**Background**

Shops, schools and small public buildings need a steel side entrance that opens outward, shuts out intruders and never traps anyone inside. We will sell a complete set: the door in its frame, with a small window, hinges and a keyed lever lock. We are a regional sheet-metal shop and expect to build 5,000 sets a year. It is a middle-priced product.

**Goals**

- The inside lever always opens the door in one motion, even when the outside is locked.
- With the door shut and locked, nobody outside can slip the latch with a blade or wire, draw the hinge pins or take off the lock.
- Either lever unlatches with at most 3 N m.
- The window shows at least 220 x 220 mm at standing eye height. A cracked pane stays in place, and rain stays out round it.
- The door opens at least 150 degrees where the wall is flush with the frame.
- It lasts 500,000 openings outdoors.

**Constraints**

- Door opening 914 x 2134 mm, measured between the frame's rabbets. The frame goes into finished masonry openings of 1030 x 2195 mm; some builders then pack it with mortar.
- Gaps at the sides and top may be 1.6 to 4.8 mm after hanging. The latch must reach at least 7 mm into the frame at any of them.
- The door clears thresholds up to 13 mm high.
- The door with its hardware weighs at most 50 kg, so that two fitters can hang it.
- Replacement hinges to ANSI A156.7 and locks to ANSI A115.2 (54 mm bore, 70 mm from the edge) must fit.
- Each lever takes a 400 N pull and 25 N m in service. Nothing may break at a single 1,300 N or 50 N m.
- Closer, threshold, weather seals and wall stop come with the building.
- Tooling must pay back at this volume, and assembly is by hand.

## Design

**What the opening and the weight limit decide**

The door opening and the masonry leave 58 mm a side. A frame face of 51 makes the frame 1016 x 2185, with 7 mm a side and 10 mm above for packing. With gaps of 3 the leaf is 908 wide. An undercut of 19 passes a 13 mm threshold with 6 to spare, which leaves a leaf 2112 high.

Weight settles the leaf's build. Two 1.2 mm steel skins, less the window, weigh about 33 kg. A timber core would add 0.074 m³ x 450 kg/m³ = 33 kg, far over the limit. Skins of 1.5 would add 8.3 kg, and the leaf would come to about 53. So I take 1.2 mm skins, 42.1 apart, glued to polystyrene foam of 16 kg/m³. The core weighs 1 kg, and the leaf with its hardware about 45.

**A leaf closed by welding, with foam inside**

The outer skin is a pan with both edges and a 14 mm lip on each. The inner skin is a flat lid on those lips, welded along its edges from outside. A channel closes each end, and a cap over the top one keeps rain out. The foam stops about 45 mm short of the end channels, away from the welding heat. The paint has to dry without baking, as polystyrene would soften in an oven.

The lock edge is bevelled 1 in 16. The hinge pins stand 19 mm outside the leaf, so its inner corner swings toward the jamb as the door opens. A square edge would reach a radius of 911.9 against the jamb's 912.65. The bevel keeps more than 2.5 mm all the way.

**A frame for a wall that already stands**

Straps built into the masonry are no use in a finished opening. Each jamb instead takes three M8 bolts through its stop into the wall. A 61 mm tube behind each hole carries the clamping force to a welded anchor; without it the bolt would pull the hollow stop in.

An M5 screw finds under two threads in 1.5 mm sheet, so hinges and strike screw into welded plates, 4 and 3 mm thick. Thin trays behind the plates keep mortar out of the threads.

**Hanging 45 kg on pins that face the street**

Three 114 mm hinges carry the leaf. Top and bottom ones are 1636 apart, so the sideways pull is 441 N x 456 / 1636 = 123 N. Thrust bearings between the knuckles take the weight.

An outward-opening door shows its pins outside. Riveted pins could not be drawn, but the fitters would have to hold the leaf while driving twelve screws. I use loose pins with a groove, and an M3 set screw in each hinge. The shut door's hinge leaf covers that screw.

**One motion out, no way in**

A separate deadbolt would secure the door, but would need a second action from inside. A plain spring latch can be pushed back by a blade. The answer is a latch that deadlocks itself. Its bolt throws 12.7 and stands 9.3 in the strike, as its head stays 1 proud of the edge when drawn. A plunger beside it stays pressed in by the strike's face, which lets a pawl drop behind the bolt. The bolt then yields only 0.8 mm.

Each lever turns a stainless sleeve with a cam, which draws a sliding retractor 15.5 mm in 60 degrees. The first 2.8 mm lifts the pawl; the remaining 12.7 draws the bolt. The key turns a cam of its own against the same retractor.

A button in the inside lever pushes a bar 9 mm outward. Two lugs on the bar then join the outside sleeve to the fixed chassis. At 50 N m each lug carries 50 / (2 x 0.0115) = 2,170 N on 3 x 5.4 mm, or 134 MPa on the zinc. The bar's foot runs in the plain bore of the inside sleeve and cannot hold that lever. Turning it draws the retractor off the bar's barb, and the button springs out.

A sprung catch holds each lever on. The cylinder's tailpiece blocks the outside catch until the key is turned.

A polished steel guard covers the gap at the latch. A strip over the door's full height would mostly cover gap with no latch behind it, so 180 mm is enough. The strike's lip stands 8.6 mm out from the leaf, so the guard, stepped 5 over the frame, has a raised boss there. Its two bolts have square necks and nuts inside.

**Levers that level themselves**

A torsion spring in each rose pinches a tab on the sleeve's driver and a fixed rib. With 2 mm wire and three coils of 29 mm it gives 206,000 x 2⁴ / (10.8 x 29 x 3) = 3,500 N mm a turn. Fitted 25 degrees tight it holds the lever with 0.24 N m, over twice what the lever's weight needs.

**A window held from inside**

The skins are cut out 395 square for a 369 pane of 6.4 mm laminated safety glass rated for doors, whose film holds the pieces when it cracks. The mesh of wired glass would hold them too, but a hand pushed through it is cut by shards and wire, a real danger in a school. Two welded bead frames clamp the pane between 3 mm foam gaskets, squeezed to 2, with 14 mm of lap. Another gasket seals the outer frame to the skin. All four screws are on the inside.

**Processes for 5,000 sets**

Frame sections, outer skin, end channels and beads are punched flat and roll formed, so each keeps one thickness and one section. The lid and cap are laser-cut. Plates, anchors, lock box, strike and spring drivers come from progressive dies, with holes clear of the bends.

Levers, roses, chassis, key cam and latch case are zinc die castings, with draft. Sleeves, bolt and pawl are investment cast in stainless steel, and the sleeves' journals are ground. The retractor is sintered, with all its shape in one pressing direction.

We buy the pane, cylinder, thrust bearings, retaining rings, weld studs, clinch nuts, chassis spacers and fasteners.

**Order of assembly**

1. Weld plates, trays and anchors into the jambs, join the head and paint. Fit the strike, silencers and frame hinge leaves.
2. Weld plates, lock box, guard spacers and channels into the pan. Glue in the core, weld on lid and cap, and paint.
3. Fit the window.
4. Build the latch as a cartridge and the lock on its outside rose. Screw in the latch, slide the lock over its tail, then add the inside trim.
5. Fit guard and door hinge leaves. Hang the leaf open, and drive the set screws before it is shut.

**Check against the brief**

- Opening, masonry, gaps and threshold: met, with gaps of 3 at the outer face and an undercut of 19.
- Replacement hinges and locks: met with this set's M5 and M4 screws, as inch screws do not fit its threads; hole patterns, bore and backset follow the two standards.
- Weight: met by estimate, against 50 kg: 38 of welded steel + 3.8 of window + 0.9 of foam + 2.5 of hinges, lock and guard = about 45.
- Swing: met, 175 degrees against 150, with the outside lever still over 30 mm off the wall. At 180 the outside lever would be in the wall, so the site needs its wall stop.
- Window: size and height met, 341 square, from 1.43 to 1.77 m up. In shoes, a short woman's eyes stand at about 1.43 m and a tall man's at 1.77. A view 251 square would meet the size, but fall 340 - 251 = 89 short of that range. The low sill leaves the inside lever only 0.42 m from the glass, within reach through a broken pane; the film delays that but does not prevent it. This stays open: the pane must become burglar-resistant laminate to EN 356, with the bead frames set for its thickness. The rain seal is to be tested.
- Latch reach: met, 9.3 at a gap of 3 and 9.3 - 1.8 = 7.5 at 4.8. The 0.5 to spare is for the faceplate's seat, so a jig must hold the lock box that close while it is welded. A head flush with the edge when drawn would reach only 6.5 at the widest gap, so it is 1 mm longer. The retractor's stroke needs no more for it, as the drawn bolt may stand that much proud of the edge.
- Unlatching torque: to be tested; I estimate 2.1 N m with greased parts. Play and the longer head can leave the bolt 0.3 + 1 = 1.3 proud of the edge, harmless in a gap of 4.4 there, or 1.6 + 1.4 = 3 with the door hung at its closest.
- Exit in one motion and resistance to attack: provided for as described, to be tested.
- Service loads: to be tested. A 400 N pull puts 400 / (6 x 2) = 33 MPa of shear on the lever's catch and 400 / (16 x 2.5) = 10 MPa on the strike's edge.
- Single overload: to be tested. I expect no break, but local yielding under the lever's grip and yield stress in the sleeve at its catch slot. Both sections have to be worked out against breaking strength before release, and thickened where they fall short.
- 500,000 openings: to be tested. The lever spring has little fatigue reserve: wound 25 + 60 = 85 degrees, its wire bears 32 x 828 / (π x 2³) = 1,050 MPa, over half the strength of good spring wire. It needs shot peening after coiling, or a fourth coil in a deeper rose.
- Price level and tooling payback: not costed. Quotes for dies and moulds, spread over 5,000 sets a year, and the cost of material, bought parts and labour have to settle both.

design.py (build123d, millimetres) builds the pieces and their assembly, and ends with product, the parts list, where each made piece names the folder of its shop programs. Part 1 of 2:

FILE: design.py
"""Outswing hollow steel door in its frame, with vision lite, butt hinges, lever lock and latch guard."""
from math import cos, radians, sin, sqrt, tan

from build123d import *


# Frame; y runs indoors from the leaf's outer face
OPEN_W, OPEN_H, FACE = 914, 2134, 51
FRAME_T, FRAME_DEPTH, INSET = 1.5, 146, 2
RABBET, BACK_RABBET, STOP, RETURN = 49, 40, 16, 11  # double-rabbet profile
CORNER, FRAME_BACK, FRAME_MID, STOP_Y = 2 * FRAME_T, FRAME_DEPTH - INSET, FRAME_DEPTH / 2 - INSET, RABBET - INSET
TIGHT = 1.3  # centre-line radius of the frame's and the pan's bends, in thicknesses
TAB_W, TAB_H, TAB_YS, HEAD_LAP = 16, 6, (22, FRAME_BACK - 20), 12  # corner tabs
ANCHOR_W, ANCHOR_LEG, ANCHOR_HOLE, ANCHOR_PITCH, ANCHOR_ZS = 38, 25, 7, 60, (480, 1300, 1780)
PIPE_D, PIPE_BORE, PIPE_L = 14, 10, FACE + STOP - CORNER - 2 * FRAME_T  # spacers for M8 wall bolts
TRAY_L, TRAY_W, TRAY_H, TRAY_T = 200, 47, 18, 0.6  # mortar guard
SILENCER_HOLE, SILENCER_D, SILENCER_H, SILENCER_ZS = 7.1, 11, 2.5, (250, 1150, 1900)  # 9/32 inch holes

# Leaf
GAP, UNDERCUT = 3, 19
LEAF_W, LEAF_H = OPEN_W - 2 * GAP, OPEN_H - GAP - UNDERCUT
LEAF_T, SKIN_T, LIP, BEVEL = 44.5, 1.2, 14, 1 / 16
MID, CORE_T, SKIN_H = LEAF_T / 2, LEAF_T - 2 * SKIN_T, LEAF_H - SKIN_T
BACK_W, BACK_X = LEAF_W - BEVEL * LEAF_T, -BEVEL * MID  # the bevel narrows the inner face
CHANNEL_T, CHANNEL_LEG = 1.5, 20
CORE_W, CORE_H, CORE_R = 780, 1980, 8  # polystyrene foam of 16 kg/m3, kept 45 from the welds
BOX_T, BOX_H, BOX_BACK, BOX_ROOM, CLINCH_HOLE = 1.5, 100, 45, 5, 5.4  # lock box

# Vision lite
LITE_Z, TRIM, TRIM_INNER, SIGHT = 1600, 424, 371, 341  # shows eye heights from 1430 to 1770
CUTOUT, PANE, PANE_T = 395, 369, 6.4
BEAD_T, BEAD_PROUD, BEAD_LIP = 1, 2.4, 25
GASKET, GASKET_W, GASKET_T, GASKET_ROOM, FLANGE_GASKET, FLANGE_GASKET_T = 364, 9, 3, 2, 415, 2
LITE_SCREW_R, STUD_L, BLOCK_L, BLOCK_W, BLOCK_X = 192, 45, 50, 10, 92

# Hinges: 4-1/2 inch template butts, holes to ANSI A156.7
HINGE_ZS = [313 + 818 * i for i in range(3)]
HINGE_H, HINGE_W, HINGE_T, PIN_Y = 114, 57, 3.4, -19
HINGE_HOLES = [(y, s * z) for y, z in ((12.7, 44.3), (28.6, 15.7)) for s in (1, -1)]
KNUCKLE, KNUCKLE_PLAY, BEARING_H, TIP_D, TIP_H = 21, 0.3, 4, 14, 5
KNUCKLE_BORE, CURL_BORE, CURL, SWAGE, CUT_BACK = 8, 7.7, 302, 24, 9.5
PIN_D, PIN_L, GROOVE_D, GROOVE_W, PLUG_L = 7.9, 104, 7, 3.5, 9
SET_ANGLE = 70  # the shut door's hinge leaf covers the pin's set screw
PLATE_L, PLATE_W, PLATE_SEAT, PLATE_RAMP = 190, 32, 126, 10  # offset reinforcing plates
PLATE_T, PLATE_OFFSET, MORTISE, LEAD_IN = 4, 2, 3.8, 6
JAMB_SEAT, LEAF_SEAT = -OPEN_W / 2 - FRAME_T - PLATE_OFFSET, -LEAF_W / 2 + SKIN_T + PLATE_OFFSET
PIN_X = (JAMB_SEAT + LEAF_SEAT) / 2

# Lock preparation and strike to ANSI A115.2. Lock pieces have x toward the latch and z along the spindle
LOCK_Z, BACKSET = 1012, 70
LOCK_BORE, EDGE_BORE, POST_Y, POST_HOLE = 54, 25.4, 35, 8.5
FRONT_H, FRONT_W, FRONT_T, FRONT_PITCH, FLANGE_T = 57, 28.6, 2, 41.3, 2.5  # latch front
STRIKE_H, STRIKE_W, STRIKE_T, STRIKE_PITCH, BACKING_T = 124, 32, 2.5, 104.8, 3
STRIKE_LIP, STRIKE_LIP_H, STRIKE_BEND, STRIKE_R, STRIKE_FLARE, STRIKE_TIP = 31, 86, 18, 10, 60, 4  # curved lip
KEEP_W, KEEP_H, KEEP_PLAY = 17, 28, 1.2
LOCK_X, EDGE_X, STRIKE_X = LEAF_W / 2 - BACKSET, BACKSET - BEVEL * MID, BACKSET + GAP

# Deadlatch; it is greased at assembly, like the chassis and the roses
THROW, BOLT_H, BOLT_T, BOLT_FLAT, BOLT_SLOPE = 12.7, 16, 13, 4, 35
COLLAR_R, COLLAR_X, SKIRT_X, LEDGE, SPRING_X, SPRING_Z, SPRING_BORE = 10.3, 56, 45, 5.3, 60, -6, 5.7  # the bolt's guide in the case
CASE_X, CASE_END, CASE_BORE, STUD_D, STUD_HEAD, STUD_GRID = 27, 29, 22.2, 3.2, 4.8, (28, 17, 2, 2)
TAIL, TAIL_T, TEE_W, TEE_X, JAW_X, JAW_L, PULL_X, TAIL_END, HUMP, HUMP_X = 3, 2.5, 5.8, 19, 22, 3.8, 48, 54, 6.4, 51.8
TAIL_PLAY = 0.3  # in the bolt, the case and the retractor's jaws
BOLT_PROUD = 1  # the drawn bolt's head stands out of the edge, for its reach at the widest gap
PLUNGER_W, PLUNGER_T, PLUNGER_OUT, PLUNGER_Z, TOOTH_L, TOOTH_RAMP = 6, 4, 12, 6.4, 6.5, 3
PAWL_W, PAWL_T, PAWL_GAP, PAWL_DROP, PAWL_LIFT, HEEL_T, FORK_X, FINGER_X = 7.6, 2, 0.8, 1.2, 6, 1.5, 49.6, 51.4
FORK_W, PAWL_ROOM = 5, 1.5  # the latch spring cocks the pawl on its pin, so its nose has room to either side
PIVOT_X, PIVOT_Y, PIVOT_D, PIVOT_L, HEEL_X = 32, 6.8, 2, 16, CASE_END + 0.4
PLUNGER_IN = EDGE_X + PLUNGER_OUT - STRIKE_X

# Chassis; z from the middle of the leaf
CHASSIS_R, CHASSIS_H, ROOM_H, ROOM_BACK, HUB_R, HUB_H = 26.7, 11.6, 9.1, 21, 13.5, 18
KEY_W, KEY_T, KEY_R, KEY_H, SCREW_Y, SPACER_L = 7, 3.8, 24.2, 18.5, 22, 4  # what ties it to the roses
CAM_R, CAM_X, CAM_Z, CAM_T, TURN, STROKE = 17, 6.5, 6, 3, 60, 15.5
BORE, SLEEVE_D, SLEEVE_BORE, SPLINE_W, SPLINE_R, SPLINE_ANGLES = 20, 19.9, 14, 3.6, 8.2, (60, 120, 240, 300)
CLIP_D, CLIP_OUT, CLIP_T, CLIP_Z = 19.2, 22.5, 0.6, HUB_H + 0.1  # groove for a spiral retaining ring
RAIL_Y, RAIL_FRONT, RAIL_BACK, WEB_T, PAD_X, PAD_IN, PAD_OUT, SEAT_X, SPRING_Y = 18.1, 19.5, -6.5, 3, -1.5, 12.4, 16.3, 4.5, 9.2  # retractor
KEY_CAM_D, WING_Z, KEY_CAM_FLOOR, KEY_CAM_TOP, BLADE_W, BLADE_T = 13.8, 3.4, 38, 43, 5, 2
BAR_W, BAR_T, LUG_R, LUG_Z, BARB, BARB_L, PUSH, FOOT_Z = 4, 3, 13, 8.8, 1.8, 5, 9, -28  # locking bar

# Trim; z from the face of the leaf
ROSE_R, ROSE_H, ROSE_RIM, CONE_R, CONE_Z, CROWN_R = 44, 17, 7, 25, 12, 17
COVER_T, BOLT_SEAT, POST_D, POST_L, POCKET_D, STOP_POCKET, SNAP_W, SNAP_H, SNAP_Z = 0.6, 2.5, 8.2, 10, 10.4, 5, 3, 1.4, 1.8
FLOAT = 1  # room on the inner side for a thicker or thinner leaf
DISH_R, DISH_H, SPIGOT_Z = ROSE_R - COVER_T - 0.2, ROSE_H - COVER_T, CHASSIS_H + SPACER_L - MID
DRIVER_T, DRIVER_Z, TAB, ARM = 2.5, CLIP_Z + CLIP_T + 0.1 - MID, 6, 12
COIL_R, COIL_Z, COIL_WIRE, COIL_PITCH, COILS, LEG_R, LEG_X, PRELOAD = 14.5, 1.3, 2, 2.2, 3, 4, 23.5, 25  # lever spring
LEVER_FOOT, LEVER_FACE, NECK_R, GRIP_T = ROSE_H + FLOAT, 68, 15, 8
GRIP_ROOT, GRIP_END, GRIP_L, HOOK_R, HOOK_ANGLE, HOOK_GAP, HOOK_EDGE = 24, 19, 83, 20, 80, 14, 2.5
GRIP_Z = LEVER_FACE - 0.5 - GRIP_T / 2
PLUG_HEAD, LEVER_WALL = 14.5, 3
CYLINDER_D, CYLINDER_L, PLUG_D, FIN_R, FIN_T = 15.5, 30, 12.9, 19, 5  # six-pin key-in-lever cylinder
CYLINDER_Z = LEVER_FACE - LEVER_WALL - CYLINDER_L
CATCH_Z, CATCH_W, CATCH_T, CATCH_BACK, CATCH_SEAT, TONGUE_W, WINDOW_R, CATCH_TRAVEL = 24, 9, 2, -4, -8.5, 6, 2.8, 2  # lever catches
BUTTON_L, BUTTON_R, BUTTON_SKIRT, SOCKET_D, SOCKET_L = 13, 1.5, 7, 5.4, 9

# Latch guard
GUARD_X, GUARD_W, GUARD_H, GUARD_R, GUARD_BOLT_X, GUARD_BOLT_Y = 22, 80, 180, 6, 36, 76
STEP_X, STEP_W, BOSS_X, BOSS_W, BOSS_L, RIDGE_W, RIDGE_L = 45.5, 5.5, 73, 37, 160, 11, 82
GUARD_T, STEP_H, BOSS_H, NECK, GUARD_BOLT_L = 2, 5, 9, 6.4, 60

# Coil springs: outside diameter, wire, active coils, free and fitted length
RETRACTOR_SPRING = 6, 0.5, 12, 31, SEAT_X + ROOM_BACK
LATCH_SPRING = 5.4, 0.5, 18, 41, SPRING_X - HEEL_X - HEEL_T
PLUNGER_SPRING = 4.5, 0.4, 18, 36, COLLAR_X - 2 - PLUNGER_IN - CASE_END
BUTTON_SPRING = 7, 0.6, 14, 38, KEY_CAM_FLOOR - LUG_Z
CATCH_SPRING = 4.5, 0.35, 3, 6.5, CATCH_BACK - CATCH_SEAT

PLAY = 0.6  # in mortises and slots
CLEAR = {3: 3.4, 4: 4.5, 5: 5.5, 6: 6.6, 8: 9}  # clearance holes to ISO 273
FLAT_HEAD = {4: 7.5, 5: 9.2}  # heads of DIN 965 screws
BASE = (Align.CENTER, Align.CENTER, Align.MIN)
RIGHT, LEFT = (Align.MIN, Align.CENTER), (Align.MAX, Align.CENTER)
FLIP = Rot(180, 0, 0)
LOCK = Pos(LOCK_X, MID, LOCK_Z) * Rot(90, 0, 0)
FRONT = Plane((EDGE_X, 0, 0), x_dir=(0, 1, 0), z_dir=(1, 0, -BEVEL))  # the bevelled edge, seen from the lock
EDGE = Plane(LOCK * FRONT.location)


def band(points, t, radius=None):
    """Section of a bent sheet, from its centre line and that line's radius."""
    with BuildSketch() as section:
        with BuildLine():
            FilletPolyline(points, radius=radius or 1.5 * t)
        trace(line_width=t)
    return section.sketch


def channel(width, leg, t):
    """Section of a U with its back on the x axis."""
    x = (width - t) / 2
    return band([(-x, leg), (-x, t / 2), (x, t / 2), (x, leg)], t)


def symmetric(half):
    """The corners of an outline that is symmetric about x."""
    return half + [(x, -y) for x, y in reversed(half)]


def frame_profile(side):
    """x runs from the rabbet into the wall."""
    h, back_stop = FRAME_T / 2, FRAME_BACK - BACK_RABBET
    points = [(FACE - h, RETURN - INSET), (FACE - h, h - INSET), (h, h - INSET), (h, STOP_Y + h), (h - STOP, STOP_Y + h),
              (h - STOP, back_stop - h), (h, back_stop - h), (h, FRAME_BACK - h), (FACE - h, FRAME_BACK - h), (FACE - h, FRAME_BACK - RETURN)]
    return band([(side * x, y) for x, y in points], FRAME_T, TIGHT * FRAME_T)


def jamb(side):
    """Mitred faces, a stop that butts under the head's, two tabs, and holes in the soffit for the wall bolts."""
    soffit, top = FRAME_DEPTH - RABBET - BACK_RABBET, OPEN_H + FACE - CORNER
    mitre = [(-STOP, top), (-STOP, OPEN_H), (CORNER, OPEN_H), (CORNER, OPEN_H + CORNER), (FACE - CORNER, top)]
    with BuildPart() as part:
        extrude(frame_profile(side), top, dir=(0, 0, 1))
        with BuildSketch(Plane.XZ):
            Polygon([(side * x, z) for x, z in mitre], align=None)
        extrude(amount=FRAME_DEPTH, both=True, mode=Mode.SUBTRACT)
        with Locations((0, STOP_Y + soffit / 2, OPEN_H)):
            Box(2 * STOP, soffit + 2 * CORNER, 2 * STOP, mode=Mode.SUBTRACT)
        with Locations([(side * FRAME_T / 2, y, OPEN_H) for y in TAB_YS]):
            Box(FRAME_T, TAB_W, TAB_H, align=BASE)
        with Locations(Plane.YZ), Locations([(FRAME_MID, z) for z in ANCHOR_ZS]):
            Hole(CLEAR[8] / 2, 2 * STOP)
    return part.part


def make_hinge_jamb():
    with BuildPart() as part:
        add(jamb(-1))
        with Locations([(0, PIN_Y, z) for z in HINGE_ZS]):
            Box(2 * MORTISE, 2 * HINGE_W + PLAY, HINGE_H + PLAY, mode=Mode.SUBTRACT)
    return part.part


def make_strike_jamb():
    with BuildPart() as part:
        add(jamb(1))
        with BuildSketch(Plane.YZ):
            with Locations((MID, LOCK_Z)):
                Rectangle(STRIKE_W + PLAY, STRIKE_H + PLAY)
                Rectangle(STRIKE_LIP, STRIKE_LIP_H + PLAY, align=LEFT)
        extrude(amount=2 * STRIKE_T, mode=Mode.SUBTRACT)
        with Locations([Pos(-STOP / 2, STOP_Y, z) * Rot(90, 0, 0) for z in SILENCER_ZS]):
            Hole(SILENCER_HOLE / 2, 2 * FRAME_T)
    return part.part


def make_head():
    w = OPEN_W / 2
    end = [(w + HEAD_LAP, -STOP), (w + HEAD_LAP, CORNER), (w + CORNER, CORNER), (w + FACE - CORNER, FACE - CORNER),
           (w + FACE, FACE - CORNER), (w + FACE, FACE)]
    with BuildPart() as part:
        with BuildSketch(Plane.ZY):
            add(frame_profile(1))
        extrude(amount=w + FACE, both=True)
        with BuildSketch(Plane.XZ):
            Polygon(end + [(-x, z) for x, z in reversed(end)], align=None)
        extrude(amount=FRAME_DEPTH, both=True, mode=Mode.INTERSECT)
        with Locations((0, FRAME_MID)), GridLocations(OPEN_W + 2 * HEAD_LAP, FRAME_DEPTH, 2, 2):
            Box(2 * (HEAD_LAP - CORNER), 3 * CORNER, 2 * CORNER, mode=Mode.SUBTRACT)
        with Locations([(0, y) for y in TAB_YS]), GridLocations(OPEN_W + FRAME_T, 0, 2, 1):
            Box(FRAME_T + 0.4, TAB_W + PLAY, TAB_H, mode=Mode.SUBTRACT)
    return part.part


def make_anchor():
    """Spans the jamb between its faces; the middle hole takes a wall bolt, the outer ones the floor screws."""
    with BuildPart() as part:
        with BuildSketch(Plane.YZ):
            add(channel(FRAME_DEPTH - 2 * FRAME_T, ANCHOR_LEG, FRAME_T))
        extrude(amount=ANCHOR_W / 2, both=True)
        with GridLocations(0, ANCHOR_PITCH, 1, 2):
            Hole(ANCHOR_HOLE / 2)
        Hole(CLEAR[8] / 2)
    return part.part


def make_anchor_pipe():
    return tube(PIPE_D, PIPE_BORE, PIPE_L)


def offset_plate(t, offset, holes):
    """Its feet are welded behind the sheet, and its seat is tapped M5."""
    seat, foot = PLATE_SEAT / 2, PLATE_SEAT / 2 + offset / tan(radians(PLATE_RAMP))
    half = [(t / 2 + offset, seat), (t / 2, foot), (t / 2, PLATE_L / 2)]
    with BuildPart() as part:
        with BuildSketch(Plane.XZ):
            add(band([(x, -z) for x, z in reversed(half)] + half, t))
        extrude(amount=PLATE_W / 2, both=True)
        with Locations(Plane.ZY.offset(-offset)), Locations(holes):
            CounterSinkHole(5 / 2, LEAD_IN / 2, counter_sink_angle=90)
    return part.part


def make_hinge_plate():
    return offset_plate(PLATE_T, PLATE_OFFSET, [(z, y - MID) for y, z in HINGE_HOLES])


def keep():
    """The bolt's hole in the strike and in its backing."""
    with BuildSketch() as hole, Locations((-BOLT_FLAT - KEEP_PLAY, 0)):
        RectangleRounded(KEEP_W, KEEP_H, 2, align=RIGHT)
    return hole.sketch


def make_strike_backing():
    with BuildPart() as part:
        add(offset_plate(BACKING_T, STRIKE_T - FRAME_T, [(s * STRIKE_PITCH / 2, 0) for s in (1, -1)]))
        with BuildSketch(Plane.YZ):
            add(keep())
        extrude(amount=STRIKE_T + BACKING_T, mode=Mode.SUBTRACT)
    return part.part


def make_mortar_guard():
    """A tray of three walls; its open side ends at the bend of the jamb's face."""
    with BuildPart() as part:
        for plane, across, along in ((Plane.XZ, TRAY_L, TRAY_W), (Plane.YZ, TRAY_W, TRAY_L)):
            with BuildSketch(plane):
                add(channel(across, TRAY_H, TRAY_T))
            extrude(amount=along / 2 - 3 * TRAY_T, both=True)
        split(bisect_by=Plane.XZ.offset(TRAY_W / 2 - 3 * TRAY_T), keep=Keep.BOTTOM)
    return part.part


def make_strike():
    """Its lip curves round the frame's corner, out past the bolt's tip."""
    h = STRIKE_T / 2
    with BuildPart() as part:
        with BuildSketch():
            with BuildLine():
                face = Line((h, STRIKE_W / 2), (h, -STRIKE_BEND))
                curve = JernArc(face @ 1, face % 1, STRIKE_R + h, STRIKE_FLARE)
                PolarLine(curve @ 1, STRIKE_TIP, direction=curve % 1)
            trace(line_width=STRIKE_T)
        extrude(amount=STRIKE_H / 2, both=True)
        with BuildSketch(Plane.YZ):
            RectangleRounded(STRIKE_W, STRIKE_H, 1.5)
            Rectangle(2 * STRIKE_LIP, STRIKE_LIP_H, align=LEFT)
            add(keep(), mode=Mode.SUBTRACT)
        extrude(amount=2 * STRIKE_R, mode=Mode.INTERSECT)
        fillet(part.edges().filter_by(Plane.XY).group_by(Axis.X)[-1], 3)
        with Locations(Plane.ZY), GridLocations(STRIKE_PITCH, 0, 2, 1):
            CounterSinkHole(CLEAR[5] / 2, FLAT_HEAD[5] / 2, counter_sink_angle=90)
    return part.part


def make_silencer():
    r = SILENCER_HOLE / 2
    with BuildPart() as part:
        with BuildSketch(Plane.XZ):
            Polygon((0, -7), (r - 1, -7), (r + 0.5, -FRAME_T - 0.8), (r + 0.5, -FRAME_T), (r, -FRAME_T), (r, 0),
                    (SILENCER_D / 2, 0), (SILENCER_D / 2 - 0.5, SILENCER_H), (1.5, SILENCER_H), (1.2, -4.5), (0, -4.5), align=None)
        revolve()
    return part.part


def lock_holes():
    """The lock's bore and the holes for its posts, on the face of the leaf."""
    with BuildSketch() as holes:
        Circle(LOCK_BORE / 2)
        with GridLocations(0, 2 * POST_Y, 1, 2):
            Circle(POST_HOLE / 2)
    return holes.sketch


def leaf_holes(bolt=PIPE_BORE - 0.5):
    """What passes through the leaf: lite, lock and guard bolts."""
    with BuildSketch() as holes:
        with Locations((0, LITE_Z - UNDERCUT)):
            RectangleRounded(CUTOUT, CUTOUT, CORE_R)
        with Locations((LOCK_X, LOCK_Z - UNDERCUT)):
            add(lock_holes())
            with Locations((GUARD_BOLT_X, GUARD_BOLT_Y), (GUARD_BOLT_X, -GUARD_BOLT_Y)):
                Circle(bolt / 2)
    return Plane.XZ * holes.sketch


def make_pan():
    """The outer skin, with both edges and a lip on each."""
    h, lip_y = SKIN_T / 2, LEAF_T - 1.5 * SKIN_T
    w, narrow = LEAF_W / 2 - h, LEAF_W / 2 - h - BEVEL * lip_y
    with BuildPart() as part:
        extrude(band([(LIP - w, lip_y), (-w, lip_y), (-w, h), (w - BEVEL * h, h), (narrow, lip_y), (narrow - LIP, lip_y)], SKIN_T, TIGHT * SKIN_T), SKIN_H, dir=(0, 0, 1))
        extrude(leaf_holes(), -SKIN_T, mode=Mode.SUBTRACT)
        with Locations([(-LEAF_W / 2, PIN_Y, z - UNDERCUT) for z in HINGE_ZS]):
            Box(2 * MORTISE, 2 * HINGE_W + PLAY, HINGE_H + PLAY, mode=Mode.SUBTRACT)
        with Locations(Pos(0, 0, -UNDERCUT) * EDGE.location):
            Box(FRONT_H + PLAY, FRONT_W + PLAY, 4 * SKIN_T, mode=Mode.SUBTRACT)
    return part.part


def make_lid():
    with BuildPart() as part:
        with Locations((BACK_X, SKIN_T / 2)):
            Box(BACK_W - 2 * SKIN_T, SKIN_T, SKIN_H, align=BASE)
        extrude(leaf_holes(bolt=CLEAR[6]), -SKIN_T, mode=Mode.SUBTRACT)
    return part.part


def make_core():
    with BuildPart() as part:
        with BuildSketch(Plane.XZ):
            with Locations((0, LEAF_H / 2)):
                Rectangle(CORE_W, CORE_H)
            with Locations((LOCK_X, LOCK_Z - UNDERCUT)):
                RectangleRounded(2 * (BOX_BACK + BOX_ROOM), BOX_H + 2 * BOX_ROOM, CORE_R, mode=Mode.SUBTRACT)
        extrude(amount=-CORE_T)
        extrude(leaf_holes(), -CORE_T, mode=Mode.SUBTRACT)
    return part.part


def make_end_channel():
    """Its inner flange is notched for the pan's lips."""
    with BuildPart() as part:
        with BuildSketch(Plane.YZ):
            add(channel(CORE_T, CHANNEL_LEG, CHANNEL_T), rotation=180)
        extrude(amount=BACK_W / 2 - 2 * SKIN_T, both=True)
        with Locations((0, CORE_T / 2)), GridLocations(BACK_W, 0, 2, 1):
            Box(2 * LIP + 4, 6 * CHANNEL_T, 2 * CHANNEL_LEG, mode=Mode.SUBTRACT)
    return part.part

def make_top_cap():
    """Seam welded over the top channel, against rain."""
    with BuildPart() as part:
        with BuildSketch() as outline:
            Polygon((-LEAF_W / 2, 0), (LEAF_W / 2, 0), (BACK_W - LEAF_W / 2, LEAF_T), (-LEAF_W / 2, LEAF_T), align=None)
            fillet(outline.vertices(), 2)
        extrude(amount=SKIN_T)
    return part.part


def make_guard_spacer():
    return tube(16, 10.5, CORE_T)  # a broad foot for its weld, clear of the hole's edge

def make_lock_box():
    """A U between the skins that carries the latch; its inner leg steps over the pan's lip."""
    seat = FRONT.offset(-FRONT_T - FLANGE_T)
    x, z = seat.offset(-BOX_T / 2).intersect(Axis.X).X, (CORE_T - BOX_T) / 2
    under = SKIN_T - z
    with BuildPart() as part:
        with BuildSketch(Plane.XZ):
            add(band([(-BOX_BACK, z), (x + BEVEL * z, z), (x + BEVEL * under, under), (x - LIP, under), (x - LIP - 10, -z), (-BOX_BACK, -z)], BOX_T))
        extrude(amount=BOX_H / 2, both=True)
        extrude(lock_holes(), MID, both=True, mode=Mode.SUBTRACT)
        with Locations(seat.shift_origin(Axis.X)):
            Hole(EDGE_BORE / 2, 2 * BOX_T)
        with Locations(seat), GridLocations(FRONT_PITCH, 0, 2, 1):
            Hole(CLINCH_HOLE / 2, 2 * BOX_T)
    return part.part


def make_outer_bead():
    """The top side of a lite frame: lip, face, bevel and glazing leg. Its mitres close on the side that shows."""
    foot, glass = BEAD_T * cos(radians(BEAD_LIP)), MID - PANE_T / 2 - GASKET_ROOM
    lip = (BEAD_PROUD - foot) / tan(radians(BEAD_LIP))
    with BuildLine(Plane.YZ) as line:
        FilletPolyline((TRIM / 2, foot), (TRIM / 2 - lip, BEAD_PROUD), (TRIM_INNER / 2, BEAD_PROUD),
                       (SIGHT / 2 - 2.3 * BEAD_T, -glass), (GASKET / 2, -glass), radius=2 * BEAD_T)
    surface = Pos(-TRIM, 0) * Shell.extrude(line.wire(), (2 * TRIM, 0, 0))
    for side in (1, -1):
        for y, slope in ((0, 1), (TRIM / 2 - 12, 0.95)):  # the mitre opens a little at the lip
            surface = split(surface.faces(), Plane((-side * y, y, 0), z_dir=(side, slope, 0)))
    with BuildPart() as part:
        thicken(surface.faces(), BEAD_T)
    return part.part


def make_inner_bead():
    with BuildPart() as part:
        add(make_outer_bead())
        with Locations((0, LITE_SCREW_R)):
            Hole(CLEAR[4] / 2)
    return part.part


def make_pane():
    with BuildPart() as part:
        Box(PANE, PANE, PANE_T)
    return part.part


def foam_ring(side, t):
    with BuildPart() as part:
        with BuildSketch():
            RectangleRounded(side, side, 2)
            RectangleRounded(side - 2 * GASKET_W, side - 2 * GASKET_W, 2, mode=Mode.SUBTRACT)
        extrude(amount=t)
    return part.part


def make_glazing_gasket():
    return foam_ring(GASKET, GASKET_T)


def make_flange_gasket():
    return foam_ring(FLANGE_GASKET, FLANGE_GASKET_T)


def make_setting_block():
    with BuildPart() as part:
        Box(BLOCK_L, (CUTOUT - PANE) / 2, BLOCK_W)
    return part.part


def hinge_leaf(side, gaps, stock):
    """A swaged leaf, curled round the pin and cut back between its knuckles; the blank has grinding stock on their ends."""
    r, x = (CURL_BORE + HINGE_T) / 2, LEAF_SEAT - PIN_X - HINGE_T / 2
    with BuildPart() as part:
        with BuildSketch():
            with BuildLine():
                start = CenterArc((0, 0), r, SWAGE, -CURL) @ 0
                FilletPolyline(start, (x, start.Y + (start.X - x) / tan(radians(SWAGE))), (x, HINGE_W), radius=1.5 * HINGE_T)
            trace(line_width=HINGE_T)
        extrude(amount=HINGE_H / 2, both=True)
        Hole(KNUCKLE_BORE / 2)
        for low, high in gaps:
            with Locations((0, 0, low + stock)):
                Box(2 * CUT_BACK, 2 * CUT_BACK, high - low - 2 * stock, align=BASE, mode=Mode.SUBTRACT)
        with Locations(Plane.ZY.offset(HINGE_T / 2 - x)), Locations([(z, y - PIN_Y) for y, z in HINGE_HOLES]):
            CounterSinkHole(CLEAR[5] / 2, FLAT_HEAD[5] / 2, counter_sink_angle=90)
        if side < 0:
            mirror(about=Plane.YZ, mode=Mode.REPLACE)
    return part.part


def make_door_hinge_leaf(stock=0):
    inner, outer = KNUCKLE / 2 + KNUCKLE_PLAY, HINGE_H / 2 - KNUCKLE - BEARING_H
    return hinge_leaf(1, [(-HINGE_H, -outer), (-inner, inner), (outer, HINGE_H)], stock)


def make_frame_hinge_leaf(stock=0):
    inner, outer = KNUCKLE / 2, HINGE_H / 2 - KNUCKLE
    with BuildPart() as part:
        add(hinge_leaf(-1, [(-outer, -inner), (inner, outer + KNUCKLE_PLAY)], stock))
        with Locations(Rot(0, 0, SET_ANGLE) * Rot(0, 90, 0)):
            Cylinder(3 / 2, CUT_BACK, align=BASE, mode=Mode.SUBTRACT)  # M3 for the set screw
    return part.part


def button_tip(d, length):
    with BuildPart() as part:
        Cylinder(TIP_D / 2, TIP_H, align=BASE)
        fillet(part.edges().sort_by(Axis.Z)[-1], 3)
        Cylinder(d / 2, length, rotation=FLIP, align=BASE)
        chamfer(part.edges().sort_by(Axis.Z)[0], 0.8)
    return part.part


def make_hinge_pin():
    with BuildPart() as part:
        add(button_tip(PIN_D, PIN_L))
        with Locations((0, 0, -HINGE_H / 2)):
            Cylinder(PIN_D, GROOVE_W, mode=Mode.SUBTRACT)
            Cylinder(GROOVE_D / 2, GROOVE_W)
    return part.part


def make_hinge_plug():
    with BuildPart() as part:
        add(button_tip(KNUCKLE_BORE + 0.08, PLUG_L))
    return part.part


def cam():
    """Roll-back cam: its flat lies on the retractor's pads, and either corner draws them back."""
    with BuildSketch() as outline:
        Circle(CAM_R)
        split(bisect_by=Plane.YZ.offset(CAM_X))
        fillet(outline.vertices().group_by(Axis.X)[0], 1.5)
    return outline.sketch


def splined(d, play):
    """Section of a sleeve, or with play of the hole that it drives."""
    with BuildSketch() as section:
        Circle(d / 2)
        with Locations([Rot(0, 0, angle) * Pos(SPLINE_R + play, 0) for angle in SPLINE_ANGLES]):
            Rectangle(BORE, SPLINE_W - 2 * play, align=RIGHT, mode=Mode.SUBTRACT)
    return section.sketch


def chassis_room():
    side = PAD_OUT + 0.5
    with BuildPart() as part:
        with BuildSketch() as outline:
            Polygon(symmetric([(CHASSIS_R, 1), (15, side), (PAD_X - STROKE - 1, side), (-ROOM_BACK - 0.1, PAD_IN + 0.6)]), align=None)
            Circle(CAM_R + 0.5)
            fillet(outline.vertices(), 1)
        extrude(amount=ROOM_H, taper=1.5)
        fillet(part.edges().group_by(Axis.Z)[-1], 0.4)
        with BuildSketch():
            Rectangle(2 * CHASSIS_R, 2 * RAIL_Y + 0.4)  # grooves for the retractor's rails
            Rectangle(CHASSIS_R, 2 * PAD_IN + 3, align=LEFT, mode=Mode.SUBTRACT)
        extrude(amount=WEB_T / 2 + 0.15)
    return part.part


def chassis_casting():
    # The hub and half of the retractor's guide are one casting
    with BuildPart() as part:
        with BuildSketch():
            Circle(CHASSIS_R)
        extrude(amount=CHASSIS_H, taper=1)
        with BuildSketch(Plane.XY.offset(CHASSIS_H)), Locations((TEE_X - 1.2, 0)):
            RectangleRounded(20, 10, 2, align=RIGHT)  # mouth for the latch's tail
        extrude(amount=-CHASSIS_H, taper=1, mode=Mode.SUBTRACT)
        with BuildSketch(Plane.XY.offset(CHASSIS_H)):
            Circle(HUB_R)
        with BuildSketch(Plane.XY.offset(CHASSIS_H)):
            RectangleRounded(2 * LUG_R + 7, BAR_T + 8, 3)  # ears round the notches
        extrude(amount=HUB_H - CHASSIS_H, taper=1)
        fillet(part.faces().filter_by(Plane.XY).sort_by(Axis.Z)[-2].inner_wires()[0].edges(), 0.8)
        with BuildSketch(Plane.XY.offset(CHASSIS_H)), PolarLocations(KEY_R, 4, 45):
            RectangleRounded(KEY_T, KEY_W, 1)
        extrude(amount=KEY_H - CHASSIS_H, taper=1)
        split(bisect_by=Plane((-ROOM_BACK - 3, 0, 0), z_dir=(1, 0, -tan(radians(1)))))  # flat back wall
        add(chassis_room(), mode=Mode.SUBTRACT)
        with BuildSketch(Plane.XY.offset(ROOM_H)), Locations((-LUG_R - 2, 0)):
            Rectangle(2.4, 2 * PAD_IN - 1)  # rib that cradles the springs
        extrude(amount=-ROOM_H, taper=1.5)
        with BuildSketch(Plane.YZ):
            Rectangle(2 * SPRING_Y, WEB_T + 0.5)
            with GridLocations(2 * SPRING_Y, 0, 2, 1):
                Circle(RETRACTOR_SPRING[0] / 2 + 0.3)
        extrude(amount=-LUG_R - 4, mode=Mode.SUBTRACT)
        with BuildSketch(Plane.XY.offset(HUB_H)):
            Circle(BORE / 2 - 0.6)
        with BuildSketch(Plane.XY.offset(HUB_H)):
            RectangleRounded(2 * LUG_R + 0.6, BAR_T + 0.3, 0.3)  # notches for the locking lugs
        extrude(amount=ROOM_H - HUB_H, taper=-1.8, mode=Mode.SUBTRACT)
        with BuildSketch(Plane.XY.offset(ROOM_H)):
            Rectangle(2 * LUG_R + 1.4, BAR_T + 2)  # their lead-in
        extrude(amount=2, taper=20, mode=Mode.SUBTRACT)
        with BuildSketch(Plane.XY.offset(CHASSIS_H)), GridLocations(17.6, 41.2, 2, 2):
            SlotOverall(8.5, 3.6)  # pockets that core out the thick sides
        extrude(amount=-ROOM_H, taper=2, mode=Mode.SUBTRACT)
        with GridLocations(0, 2 * SCREW_Y, 1, 2):
            Cone(CLEAR[4] / 2 + 0.4, CLEAR[4] / 2, CHASSIS_H, align=BASE, mode=Mode.SUBTRACT)
    return part.part


def make_chassis_half():
    with BuildPart() as part:
        add(chassis_casting())
        Hole(BORE / 2)
    return part.part


def catch_room():
    """The slot of a lever catch in its sleeve, and the seat of its spring."""
    with BuildPart() as part:
        with BuildSketch(Plane.YZ):
            Rectangle(CATCH_W + 0.3, CATCH_T + 0.3)
        extrude(amount=2 * BORE)
        with BuildSketch(Plane.YZ.offset(CATCH_SEAT)):
            Circle(CATCH_SPRING[0] / 2 + 0.15)
        extrude(amount=2 * BORE - CATCH_SEAT)
    return Pos(0, 0, MID + CATCH_Z) * part.part


def make_sleeve(journal=SLEEVE_D):
    # Cast in one with its cam
    top, groove = MID + CYLINDER_Z - 0.2, CLIP_T + 0.1
    with BuildPart() as part:
        with BuildSketch(Plane.XY.offset(CAM_Z)):
            Circle(SLEEVE_D / 2)
            add(cam())
        extrude(amount=CAM_T)
        with Locations((0, 0, CAM_Z + CAM_T)):
            Cylinder(journal / 2, CLIP_Z + groove - CAM_Z - CAM_T, align=BASE)
        extrude(Plane.XY.offset(CLIP_Z + groove) * splined(journal, 0), top - CLIP_Z - groove)
        Hole(SLEEVE_BORE / 2, top)
        Box(2 * LUG_R + PLAY, BAR_T + 0.4, LUG_Z + PUSH, align=BASE, mode=Mode.SUBTRACT)  # slots for the locking lugs
        add(catch_room(), mode=Mode.SUBTRACT)
        if journal == SLEEVE_D:
            add(Pos(0, 0, CLIP_Z) * tube(BORE, CLIP_D, groove), mode=Mode.SUBTRACT)
    return part.part


def make_key_cam():
    """One corner of a cam, on a leg that stands between the locking lugs and leaves them room for the key's turn."""
    window = LUG_Z + PUSH + 0.5
    with BuildSketch() as leg:
        Circle(BORE)
        for angle in (0, -TURN - 4):
            split(bisect_by=Plane.ZX.rotated((0, 0, angle)).offset(BAR_T / 2 + 0.3))
    with BuildPart() as part:
        with BuildSketch(Plane.XY.offset(WING_Z)):
            Circle(KEY_CAM_D / 2)
        extrude(amount=KEY_CAM_TOP - WING_Z, taper=0.6)
        with BuildSketch(Plane.XY.offset(WING_Z)):
            Circle(BORE / 2)
            add(cam())
            add(leg.sketch, mode=Mode.INTERSECT)
        extrude(amount=CAM_Z - WING_Z - 0.1)
        with BuildSketch(Plane.XY.offset(window)):
            Circle(CAM_R + 1)
            add(leg.sketch, mode=Mode.SUBTRACT)
        extrude(amount=WING_Z - window, taper=-1.5, mode=Mode.SUBTRACT)
        with BuildSketch(Plane.XY.offset(KEY_CAM_FLOOR)):
            Circle(BUTTON_SPRING[0] / 2 + 0.25)
        extrude(amount=WING_Z - KEY_CAM_FLOOR, taper=-1, mode=Mode.SUBTRACT)
        Box(BLADE_W + 0.2, BLADE_T + 0.2, KEY_CAM_TOP, align=BASE, mode=Mode.SUBTRACT)
        split(bisect_by=Plane.YZ.offset(CAM_R - 1), keep=Keep.BOTTOM)  # flat for the gate
    return part.part


def make_retractor():
    """A web with jaws, two long rails, spring pegs and a lip for the locking bar's barb, and two pads for the cams."""
    inner, lip = 2 * SPRING_Y - PAD_IN, -BAR_W / 2 - 0.1
    web = [(JAW_X + JAW_L - 0.3, 7.5), (RAIL_FRONT, RAIL_Y), (RAIL_BACK, RAIL_Y), (RAIL_BACK, PAD_IN + 3.5), (PAD_X - 1, PAD_IN), (SEAT_X, PAD_IN),
           (SEAT_X, SPRING_Y + 1.5), (SEAT_X - 4, SPRING_Y + 1.5), (SEAT_X - 4, SPRING_Y - 1.5), (SEAT_X, SPRING_Y - 1.5), (SEAT_X, inner), (lip - 2.6, inner)]
    with BuildPart() as part:
        with BuildSketch() as outline:
            Polygon(symmetric(web), align=None)
            Rectangle(2 * JAW_X, TAIL + TAIL_PLAY, align=RIGHT, mode=Mode.SUBTRACT)
            with Locations((lip, 0)):
                Rectangle(JAW_X + 0.3 - lip, TEE_W + PLAY, align=RIGHT, mode=Mode.SUBTRACT)
            fillet(outline.vertices().filter_by(lambda v: abs(v.Y) < PAD_IN or abs(v.Y) > PAD_OUT), 0.3)
        extrude(amount=WEB_T / 2, both=True)
        with Locations(((PAD_X + CAM_X) / 2, 0)), GridLocations(0, PAD_IN + PAD_OUT, 1, 2):
            Box(CAM_X - PAD_X, PAD_OUT - PAD_IN, 2 * ROOM_H - 0.8)
    return part.part


def make_locking_bar():
    """From the top: a peg for the spring, two lugs, the barb, a foot that runs in the inside sleeve beyond its slots, and the button's stem."""
    w, foot, ramp, catch = BAR_W / 2, SLEEVE_BORE / 2 - 0.35, -WEB_T / 2 - 0.2, WEB_T / 2 + 0.5 - PUSH
    end = BUTTON_SKIRT - SOCKET_L - (MID + LEVER_FACE - LEVER_WALL)
    half = [(w, LUG_Z + PUSH), (w, LUG_Z), (LUG_R, LUG_Z), (LUG_R, WING_Z), (w, WING_Z), (w, FOOT_Z + 4), (foot, FOOT_Z), (foot, FOOT_Z - 4), (w, FOOT_Z - 8), (w, end)]
    with BuildPart() as part:
        with BuildSketch(Plane.XZ) as outline:
            Polygon([(-x, z) for x, z in half] + half[::-1], align=None)
            fillet(outline.vertices(), 0.5)
            Polygon((0, ramp), (-w, ramp), (-w - BARB, ramp - BARB_L), (-w - BARB, catch), (0, catch), align=None)
        extrude(amount=BAR_T / 2, both=True)
    return part.part


def lever_catch(front):
    """Its tongue stands in the lever's window and its shoulders on the lever's bore. front: the far edge of its own window."""
    peg = CATCH_SPRING[0] / 2 - CATCH_SPRING[1] - 0.4
    with BuildPart() as part:
        with BuildSketch():
            Polygon(symmetric([(BORE, CATCH_W / 2), (CATCH_BACK + 2, CATCH_W / 2), (CATCH_BACK, CATCH_W / 2 - 2), (CATCH_BACK, peg), (CATCH_BACK - 2, peg)]), align=None)
            Circle(BORE / 2 + 0.1, mode=Mode.INTERSECT)
            add(Pos(CATCH_TRAVEL, 0) * Circle(SLEEVE_D / 2, mode=Mode.PRIVATE) & Rectangle(BORE, TONGUE_W, align=RIGHT, mode=Mode.PRIVATE))
            Circle(WINDOW_R, mode=Mode.SUBTRACT)
            Polygon((0, WINDOW_R), (0, -WINDOW_R), (front[0], -WINDOW_R), (front[1], WINDOW_R), align=None, mode=Mode.SUBTRACT)
        extrude(amount=CATCH_T / 2, both=True)
    return part.part


def make_outside_catch():
    """Its slanted edge meets the cylinder's tailpiece, and gives only when the key has laid that flat to it."""
    return lever_catch([WINDOW_R * tan(radians(TURN / 2)), WINDOW_R / tan(radians(TURN / 2))])


def make_inside_catch():
    return lever_catch([BAR_W / 2 + CATCH_TRAVEL + 0.1] * 2)


def make_button():
    with BuildPart() as part:
        Cylinder(PLUG_HEAD / 2, BUTTON_L, align=BASE)
        fillet(part.edges().sort_by(Axis.Z)[-1], BUTTON_R)
        Cylinder(CYLINDER_D / 2, BUTTON_SKIRT, rotation=FLIP, align=BASE)
        with Locations((0, 0, -BUTTON_SKIRT)):
            Hole(SOCKET_D / 2, SOCKET_L)
    return part.part


def rose_crown():
    """The room under the cover, down to the ends of the posts."""
    with BuildPart() as part:
        with BuildSketch(Plane.XZ):
            Polygon((0, -POST_L), (DISH_R, -POST_L), (DISH_R, SNAP_Z), (DISH_R - 0.1, ROSE_RIM - 3), (DISH_R - 2.3, ROSE_RIM - 0.4),
                    (CONE_R, CONE_Z - 0.5), (CROWN_R - 1, DISH_H), (0, DISH_H), align=None)
        revolve()
    return part.part


def rose_casting():
    """A dished support with a bearing boss, two posts, and a spigot that enters the bore and takes the chassis's keys."""
    top, rim, boss, ring = DISH_H, DISH_R, DRIVER_Z + DRIVER_T + FLOAT, LOCK_BORE / 2
    apex = (ARM / 2 + 0.1) / cos(radians(TURN))
    with BuildPart() as part:
        add(rose_crown())
        with BuildSketch(Plane.XZ) as hollow:
            Polygon((0, -MID), (0, boss), (12.2, boss), (12.6, top - 2.2), (CROWN_R - 1.5, top - 2.2), (ring - 2.8, CONE_Z - 2.6), (ring - 2.4, SPIGOT_Z),
                    (ring - 0.5, SPIGOT_Z), (ring - 0.1, CONE_Z - 3.3), (rim - 2.4, ROSE_RIM - 3), (rim - 2.2, 0), (ROSE_R, 0), (ROSE_R, -MID), align=None)
            fillet([v for v in hollow.vertices() if v.Y > 1], 0.8)
        revolve(mode=Mode.SUBTRACT)
        with BuildSketch(Plane.XY.offset(SPIGOT_Z)), PolarLocations(0, 2, 90):
            Polygon(symmetric([(x, (x - apex) / tan(radians(TURN))) for x in (ring - 2.2, COIL_R + COIL_WIRE + 0.3)]), align=None)  # stops for the driver's arm
        extrude(amount=top - SPIGOT_Z, taper=-1)
        with BuildSketch(Plane.XY.offset(DRIVER_Z)), Locations((2 - ring, 0)):
            Rectangle(3.4, TAB - 0.4, align=RIGHT)  # rib between the spring's legs
        extrude(amount=top, taper=-1)
        with GridLocations(0, 2 * POST_Y, 1, 2):
            Cone(POCKET_D / 2 + 1.2, POCKET_D / 2 + 1.8, top, align=BASE)
            Cone(POST_D / 2, POST_D / 2 - 0.2, POST_L, rotation=FLIP, align=BASE)
        add(rose_crown(), mode=Mode.INTERSECT)
        split(bisect_by=Plane.YZ.offset(0.3 - rim))  # flat for the gate
        with BuildSketch(Plane.YZ), Locations((rim, SNAP_Z)):
            Polygon((-1, 0), (0.5, 0), (0.45, 0.2), (-0.1, SNAP_H), (-1, SNAP_H), align=None)  # barbs for the cover
            mirror(about=Plane.YZ)
        extrude(amount=SNAP_W / 2, both=True)
        for y, pocket, lead, foot in ((POST_Y, POCKET_D, 4, -POST_L), (SCREW_Y, STOP_POCKET, 3.1, SPIGOT_Z)):  # cored for the screws
            with Locations((0, y, BOLT_SEAT), (0, -y, BOLT_SEAT)):
                Cone(pocket / 2, pocket / 2 + 0.6, top, align=BASE, mode=Mode.SUBTRACT)
                Cone(lead / 2 - 0.4, lead / 2, BOLT_SEAT - foot, rotation=FLIP, align=BASE, mode=Mode.SUBTRACT)
        with BuildSketch(Plane.XY.offset(SPIGOT_Z)), PolarLocations(KEY_R, 4, 45):
            Rectangle(2 * KEY_T, KEY_W + 0.3)
        extrude(amount=KEY_H + FLOAT + 0.3 - MID - SPIGOT_Z, taper=2, mode=Mode.SUBTRACT)
        Cone(BORE / 2 - 0.75, BORE / 2 - 0.3, top, align=BASE, mode=Mode.SUBTRACT)
    return part.part


def make_rose():
    """The outside one: its posts are tapped M5 for the through-bolts, and its stops M4 for the chassis."""
    with BuildPart() as part:
        add(rose_casting())
        Hole(BORE / 2)
        with GridLocations(0, 2 * POST_Y, 1, 2):
            Hole(5 / 2)
        with GridLocations(0, 2 * SCREW_Y, 1, 2):
            Hole(4 / 2)
    return part.part


def make_inside_rose():
    with BuildPart() as part:
        add(rose_casting())
        Hole(BORE / 2)
        with GridLocations(0, 2 * POST_Y, 1, 2):
            Hole(CLEAR[5] / 2)
    return part.part


def cover_shell(hole, skirt):
    h = COVER_T / 2
    with BuildPart() as part:
        with BuildSketch(Plane.XZ):
            add(band([(hole / 2, ROSE_H - h), (CROWN_R, ROSE_H - h), (CONE_R, CONE_Z), (ROSE_R - h, ROSE_RIM), (ROSE_R - h, skirt)], COVER_T, 3))
        revolve()
    return part.part


def snap_slot():
    """Takes a barb of the rose, and a screwdriver to prise the cover off."""
    with BuildSketch(Plane.XZ) as slot, Locations((0, SNAP_Z + SNAP_H / 2)):
        RectangleRounded(SNAP_W + 0.8, SNAP_H + 0.2, 0.3)
    return slot.sketch


def make_rose_cover():
    with BuildPart() as part:
        add(cover_shell(BORE + 1, 0.3))
        extrude(snap_slot(), ROSE_R, both=True, mode=Mode.SUBTRACT)
    return part.part

def make_spring_driver():
    """Sits in the sleeve's splines; the bent tab winds the spring and the flat arm meets the stops."""
    h, tab_x = DRIVER_T / 2, -COIL_R - LEG_R - DRIVER_T / 2
    with BuildPart() as part:
        with BuildSketch(Plane.XZ):
            add(band([(LEG_X, h), (tab_x, h), (tab_x, 12.5)], DRIVER_T, 2 * DRIVER_T))
        extrude(amount=BORE, both=True)
        with BuildSketch() as outline:
            Circle(COIL_R)
            Rectangle(LEG_X, TAB, align=LEFT)
            Rectangle(LEG_X - 1, ARM, align=RIGHT)
            fillet(outline.vertices().filter_by(lambda v: abs(v.Y) > 1), 0.5)
        extrude(amount=ROSE_H, mode=Mode.INTERSECT)
        extrude(splined(BORE + 0.1, 0.1), DRIVER_T, mode=Mode.SUBTRACT)
    return part.part

def make_lever_spring():
    """Crossed legs pinch the driver's tab and the rose's rib, so either way winds it tighter."""
    rise, bend_x = COILS * COIL_PITCH, -COIL_R - LEG_R
    with BuildPart() as part:
        with Locations((0, 0, -COIL_WIRE / 2)):
            add(tube(2 * COIL_R + COIL_WIRE, 2 * COIL_R - COIL_WIRE, rise + COIL_WIRE))
        for z, side in ((0, 1), (rise, -1)):
            with BuildLine(Plane.XY.offset(z)) as leg:
                Line((-LEG_X, side * LEG_R), (bend_x, side * LEG_R))
                CenterArc((bend_x, 0), LEG_R, side * 90, -side * 80)
            with BuildSketch(Plane(leg.line @ 0, z_dir=leg.line % 0)):
                Circle(COIL_WIRE / 2 - 0.01)
            sweep(path=leg.line)
    return part.part


def catch_window():
    with BuildPart() as part:
        with BuildSketch(Plane.YZ.offset(SPLINE_R)), Locations((0, CATCH_Z)):
            Rectangle(TONGUE_W + 0.4, CATCH_T + 0.2)
        extrude(amount=2 * BORE, taper=-2)
    return part.part


def make_lever():
    """Splined neck, rib over the cylinder's fin, tapering grip, and a hook that returns toward the door."""
    room, grip = LEVER_FACE - LEVER_WALL, Plane((0, 0, GRIP_Z), x_dir=(0, 1, 0), z_dir=(-1, 0, 0))
    with BuildPart() as part:
        for x, height in ((0, GRIP_ROOT), (GRIP_L, GRIP_END)):
            with BuildSketch(grip.offset(x)):
                SlotOverall(height, GRIP_T)
        loft()
        revolve(part.faces().sort_by(Axis.X)[0], Axis((-GRIP_L, 0, GRIP_Z - HOOK_R), (0, -1, 0)), HOOK_ANGLE)
        extrude(part.faces().sort_by(Axis.Z)[0], GRIP_Z)
        split(bisect_by=Plane.XY.offset(HOOK_GAP))
        fillet(part.faces().sort_by(Axis.Z)[0].edges(), HOOK_EDGE)
        with BuildSketch(Plane.XY.offset(GRIP_Z)):
            RectangleRounded(FIN_R + 4, FIN_T + 6.5, 3, align=LEFT)
        extrude(amount=LEVER_FOOT - GRIP_Z, taper=1)
        fillet(part.edges(Select.NEW), 1.5)
        with BuildSketch(Plane.XZ) as neck:
            Polygon((0, LEVER_FOOT), (NECK_R - 0.8, LEVER_FOOT), (NECK_R, GRIP_Z), (NECK_R - 0.2, LEVER_FACE), (0, LEVER_FACE), align=None)
            fillet(neck.vertices().group_by(Axis.Y)[-1].sort_by(Axis.X)[-1], 2)
        revolve()
        fillet(part.edges(Select.NEW), 1)
        for z in (LEVER_FOOT, room):  # four ribs drive the sleeve and centre the cylinder; their draft closes on the sleeve's end
            play = (CYLINDER_Z - z) * tan(radians(0.6))
            with BuildSketch(Plane.XY.offset(z)):
                add(splined(BORE + 2 * play, 0.08 + play))
        loft(mode=Mode.SUBTRACT)
        with BuildSketch(Plane.XY.offset(room)):
            RectangleRounded(FIN_R + 0.3, FIN_T + 0.3, 0.5, align=LEFT)
        extrude(amount=LEVER_FOOT - room, taper=-0.8, mode=Mode.SUBTRACT)
        with Locations((0, 0, LEVER_FACE)):
            CounterSinkHole(PLUG_HEAD / 2 + 0.15, PLUG_HEAD / 2 + 2.5, LEVER_WALL, 120)
        add(catch_window(), mode=Mode.SUBTRACT)
    return part.part


def make_cylinder_shell():
    with BuildPart() as part:
        with BuildSketch():
            Circle(CYLINDER_D / 2)
            Rectangle(FIN_R, FIN_T, align=LEFT)
        extrude(amount=CYLINDER_L)
        Hole(PLUG_D / 2 + 0.05)
    return part.part


def make_cylinder_plug():
    face = CYLINDER_L + LEVER_WALL
    with BuildPart() as part:
        Cylinder(PLUG_D / 2, face, align=BASE)
        with Locations((0, 0, face)):
            Cylinder(PLUG_HEAD / 2, LEVER_WALL - 0.1, rotation=FLIP, align=BASE)
        chamfer(part.edges().sort_by(Axis.Z)[-1], 0.8)
        with Locations((0, 0, -0.1)):
            Cylinder(PLUG_D / 2 + 0.35, 2, rotation=FLIP, align=BASE)  # retaining cap
        Box(BLADE_W, BLADE_T, MID + CYLINDER_Z - KEY_CAM_FLOOR - 0.2, rotation=FLIP, align=BASE)  # tailpiece
        with Locations((2, 0, face)):
            Box(8.5, 2.2, 2 * CYLINDER_L, mode=Mode.SUBTRACT)  # keyway without its wards
            Cone(0, 7, 4, mode=Mode.SUBTRACT)
    return part.part


def latch_shell():
    """A flanged cup; its end wall has two cheeks for the pawl, a peg for the plunger's spring, and a slot for the tail."""
    mouth = FRONT.offset(-FRONT_T)
    with BuildPart() as part:
        with BuildSketch(Plane.YZ.offset(EDGE_X)):
            Circle(EDGE_BORE / 2 - 0.3)
        extrude(amount=CASE_X - EDGE_X, taper=0.6)
        split(bisect_by=mouth, keep=Keep.BOTTOM)
        with BuildSketch(mouth):
            RectangleRounded(FRONT_H - PLAY, FRONT_W - PLAY, 2)
            with GridLocations(FRONT_PITCH, 0, 2, 1):
                Circle(CLEAR[4] / 2, mode=Mode.SUBTRACT)
        extrude(amount=FLANGE_T, dir=(-1, 0, 0))
        fillet(part.edges(Select.NEW), 0.3)
        with BuildSketch(Plane.YZ.offset(EDGE_X)):
            Circle(CASE_BORE / 2)
        extrude(amount=CASE_END - EDGE_X, taper=1, mode=Mode.SUBTRACT)
        fillet(part.edges().filter_by_position(Axis.X, 0, CASE_END + 1), 0.5)
        with BuildSketch(Plane.YZ.offset(CASE_END)):
            Circle(CASE_BORE / 2)
            with Locations((PIVOT_Y - 2.3, 0)):
                Rectangle(CASE_BORE, CASE_BORE, align=RIGHT, mode=Mode.INTERSECT)
            Rectangle(CASE_BORE, PAWL_W + 0.3, mode=Mode.SUBTRACT)
        extrude(amount=2 * (PIVOT_X - CASE_END), taper=2)
        with Locations(Plane.YZ.offset(CASE_END)), Locations((0, PLUNGER_Z)):
            Cone(1.6, 1.25, 10, align=BASE)
        Box(2 * CASE_END, TEE_W + 1.6, TAIL_T + TAIL_PLAY, mode=Mode.SUBTRACT)
    return part.part


def stud_holes():
    """The countersunk holes of the faceplate, which the case's four studs fill when they are staked."""
    with BuildPart() as part, GridLocations(*STUD_GRID):
        Cylinder(STUD_D / 2, FRONT_T, rotation=FLIP, align=BASE)
        Cone(STUD_HEAD / 2, STUD_D / 2, (STUD_HEAD - STUD_D) / 2, rotation=FLIP, align=BASE)
    return part.part


def make_latch_case():
    with BuildPart() as part:
        add(latch_shell())
        add(FRONT.location * stud_holes())
        with Locations((PIVOT_X, PIVOT_Y)):
            Hole(PIVOT_D / 2)
    return part.part


def bolt_section(play=0):
    with BuildSketch() as section:
        with Locations((0, BOLT_FLAT - BOLT_T / 2)):
            Rectangle(BOLT_H + 2 * play, BOLT_T + 2 * play)
        Circle(COLLAR_R + play, mode=Mode.INTERSECT)
    return section.sketch


def plunger_way():
    with BuildSketch() as way, Locations((0, BOLT_FLAT + PLUNGER_T)):
        Rectangle(PLUNGER_W + 0.4, 2 * PLUNGER_T)
    return way.sketch


def bolt_casting():
    """A bevelled head on a collar and a skirt that run in the case; the pawl drops onto the skirt, behind the collar's ledge."""
    tip, lug = EDGE_X + THROW + BOLT_PROUD, -TAIL / 2 - 0.2
    with BuildPart() as part:
        for x, r in ((SKIRT_X, COLLAR_R), (COLLAR_X, COLLAR_R + 0.2)):  # the case's bore widens toward its mouth
            with BuildSketch(Plane.YZ.offset(x)):
                Circle(r)
            extrude(amount=EDGE_X - x)
        split(bisect_by=FRONT.offset(-FRONT_T), keep=Keep.BOTTOM)
        extrude(Plane.YZ.offset(COLLAR_X) * bolt_section(), tip - COLLAR_X)
        split(bisect_by=Plane((tip, 0, BOLT_FLAT - 1), z_dir=(-1, 0, tan(radians(BOLT_SLOPE)))))
        with BuildSketch(Plane.YZ):
            Circle(CASE_BORE)
            with Locations((LEDGE - PAWL_DROP, BOLT_FLAT)):
                Rectangle(CASE_BORE, CASE_BORE, align=Align.MAX, mode=Mode.SUBTRACT)  # the skirt
        extrude(amount=COLLAR_X, mode=Mode.SUBTRACT)
        with Locations((0, LEDGE + CASE_BORE / 2, -PAWL_W / 2 - PAWL_ROOM)):
            Box(2 * (COLLAR_X + THROW - 0.2), CASE_BORE, CASE_BORE, align=BASE, mode=Mode.SUBTRACT)  # room for the pawl
        with BuildSketch():
            Rectangle(TAIL_END + THROW + 0.3, CASE_BORE, align=RIGHT)  # slot for the tail, and the undercut lug that it pulls
            Polygon((0, lug), (PULL_X, lug), (PULL_X - 2, lug - 12), (0, lug - 12), align=None, mode=Mode.SUBTRACT)
        extrude(amount=(TAIL_T + TAIL_PLAY) / 2, both=True, mode=Mode.SUBTRACT)
        extrude(Plane.YZ * plunger_way(), tip, mode=Mode.SUBTRACT)
    return part.part


def make_latch_bolt():
    with BuildPart() as part:
        add(bolt_casting())
        with Locations(Plane.ZY.offset(-SKIRT_X)), Locations((SPRING_Z, 0)):
            Hole(SPRING_BORE / 2, SPRING_X - SKIRT_X)
    return part.part


def make_latch_tail():
    """Its neck lies in the retractor's jaws. Drawn back, its hump lifts the pawl before its hook takes the bolt along."""
    hook, shoulder, neck = PULL_X + STROKE - THROW, JAW_X + JAW_L, TAIL / 2
    tee = symmetric([(JAW_X, neck), (JAW_X, TEE_W / 2), (TEE_X, TEE_W / 2)])
    with BuildPart() as part:
        with BuildSketch() as outline:
            Polygon((TAIL_END, HUMP), (HUMP_X, HUMP), (HUMP_X - 4, HUMP - 3), (shoulder, HUMP - 3), (shoulder, neck), *tee,
                    (hook, -neck), (hook - 0.5, -neck - 3), (TAIL_END, -neck - 3), align=None)
            fillet(outline.vertices().group_by(Axis.X)[0] + outline.vertices().group_by(Axis.X)[-1], 0.8)
        extrude(amount=TAIL_T / 2, both=True)
    return part.part
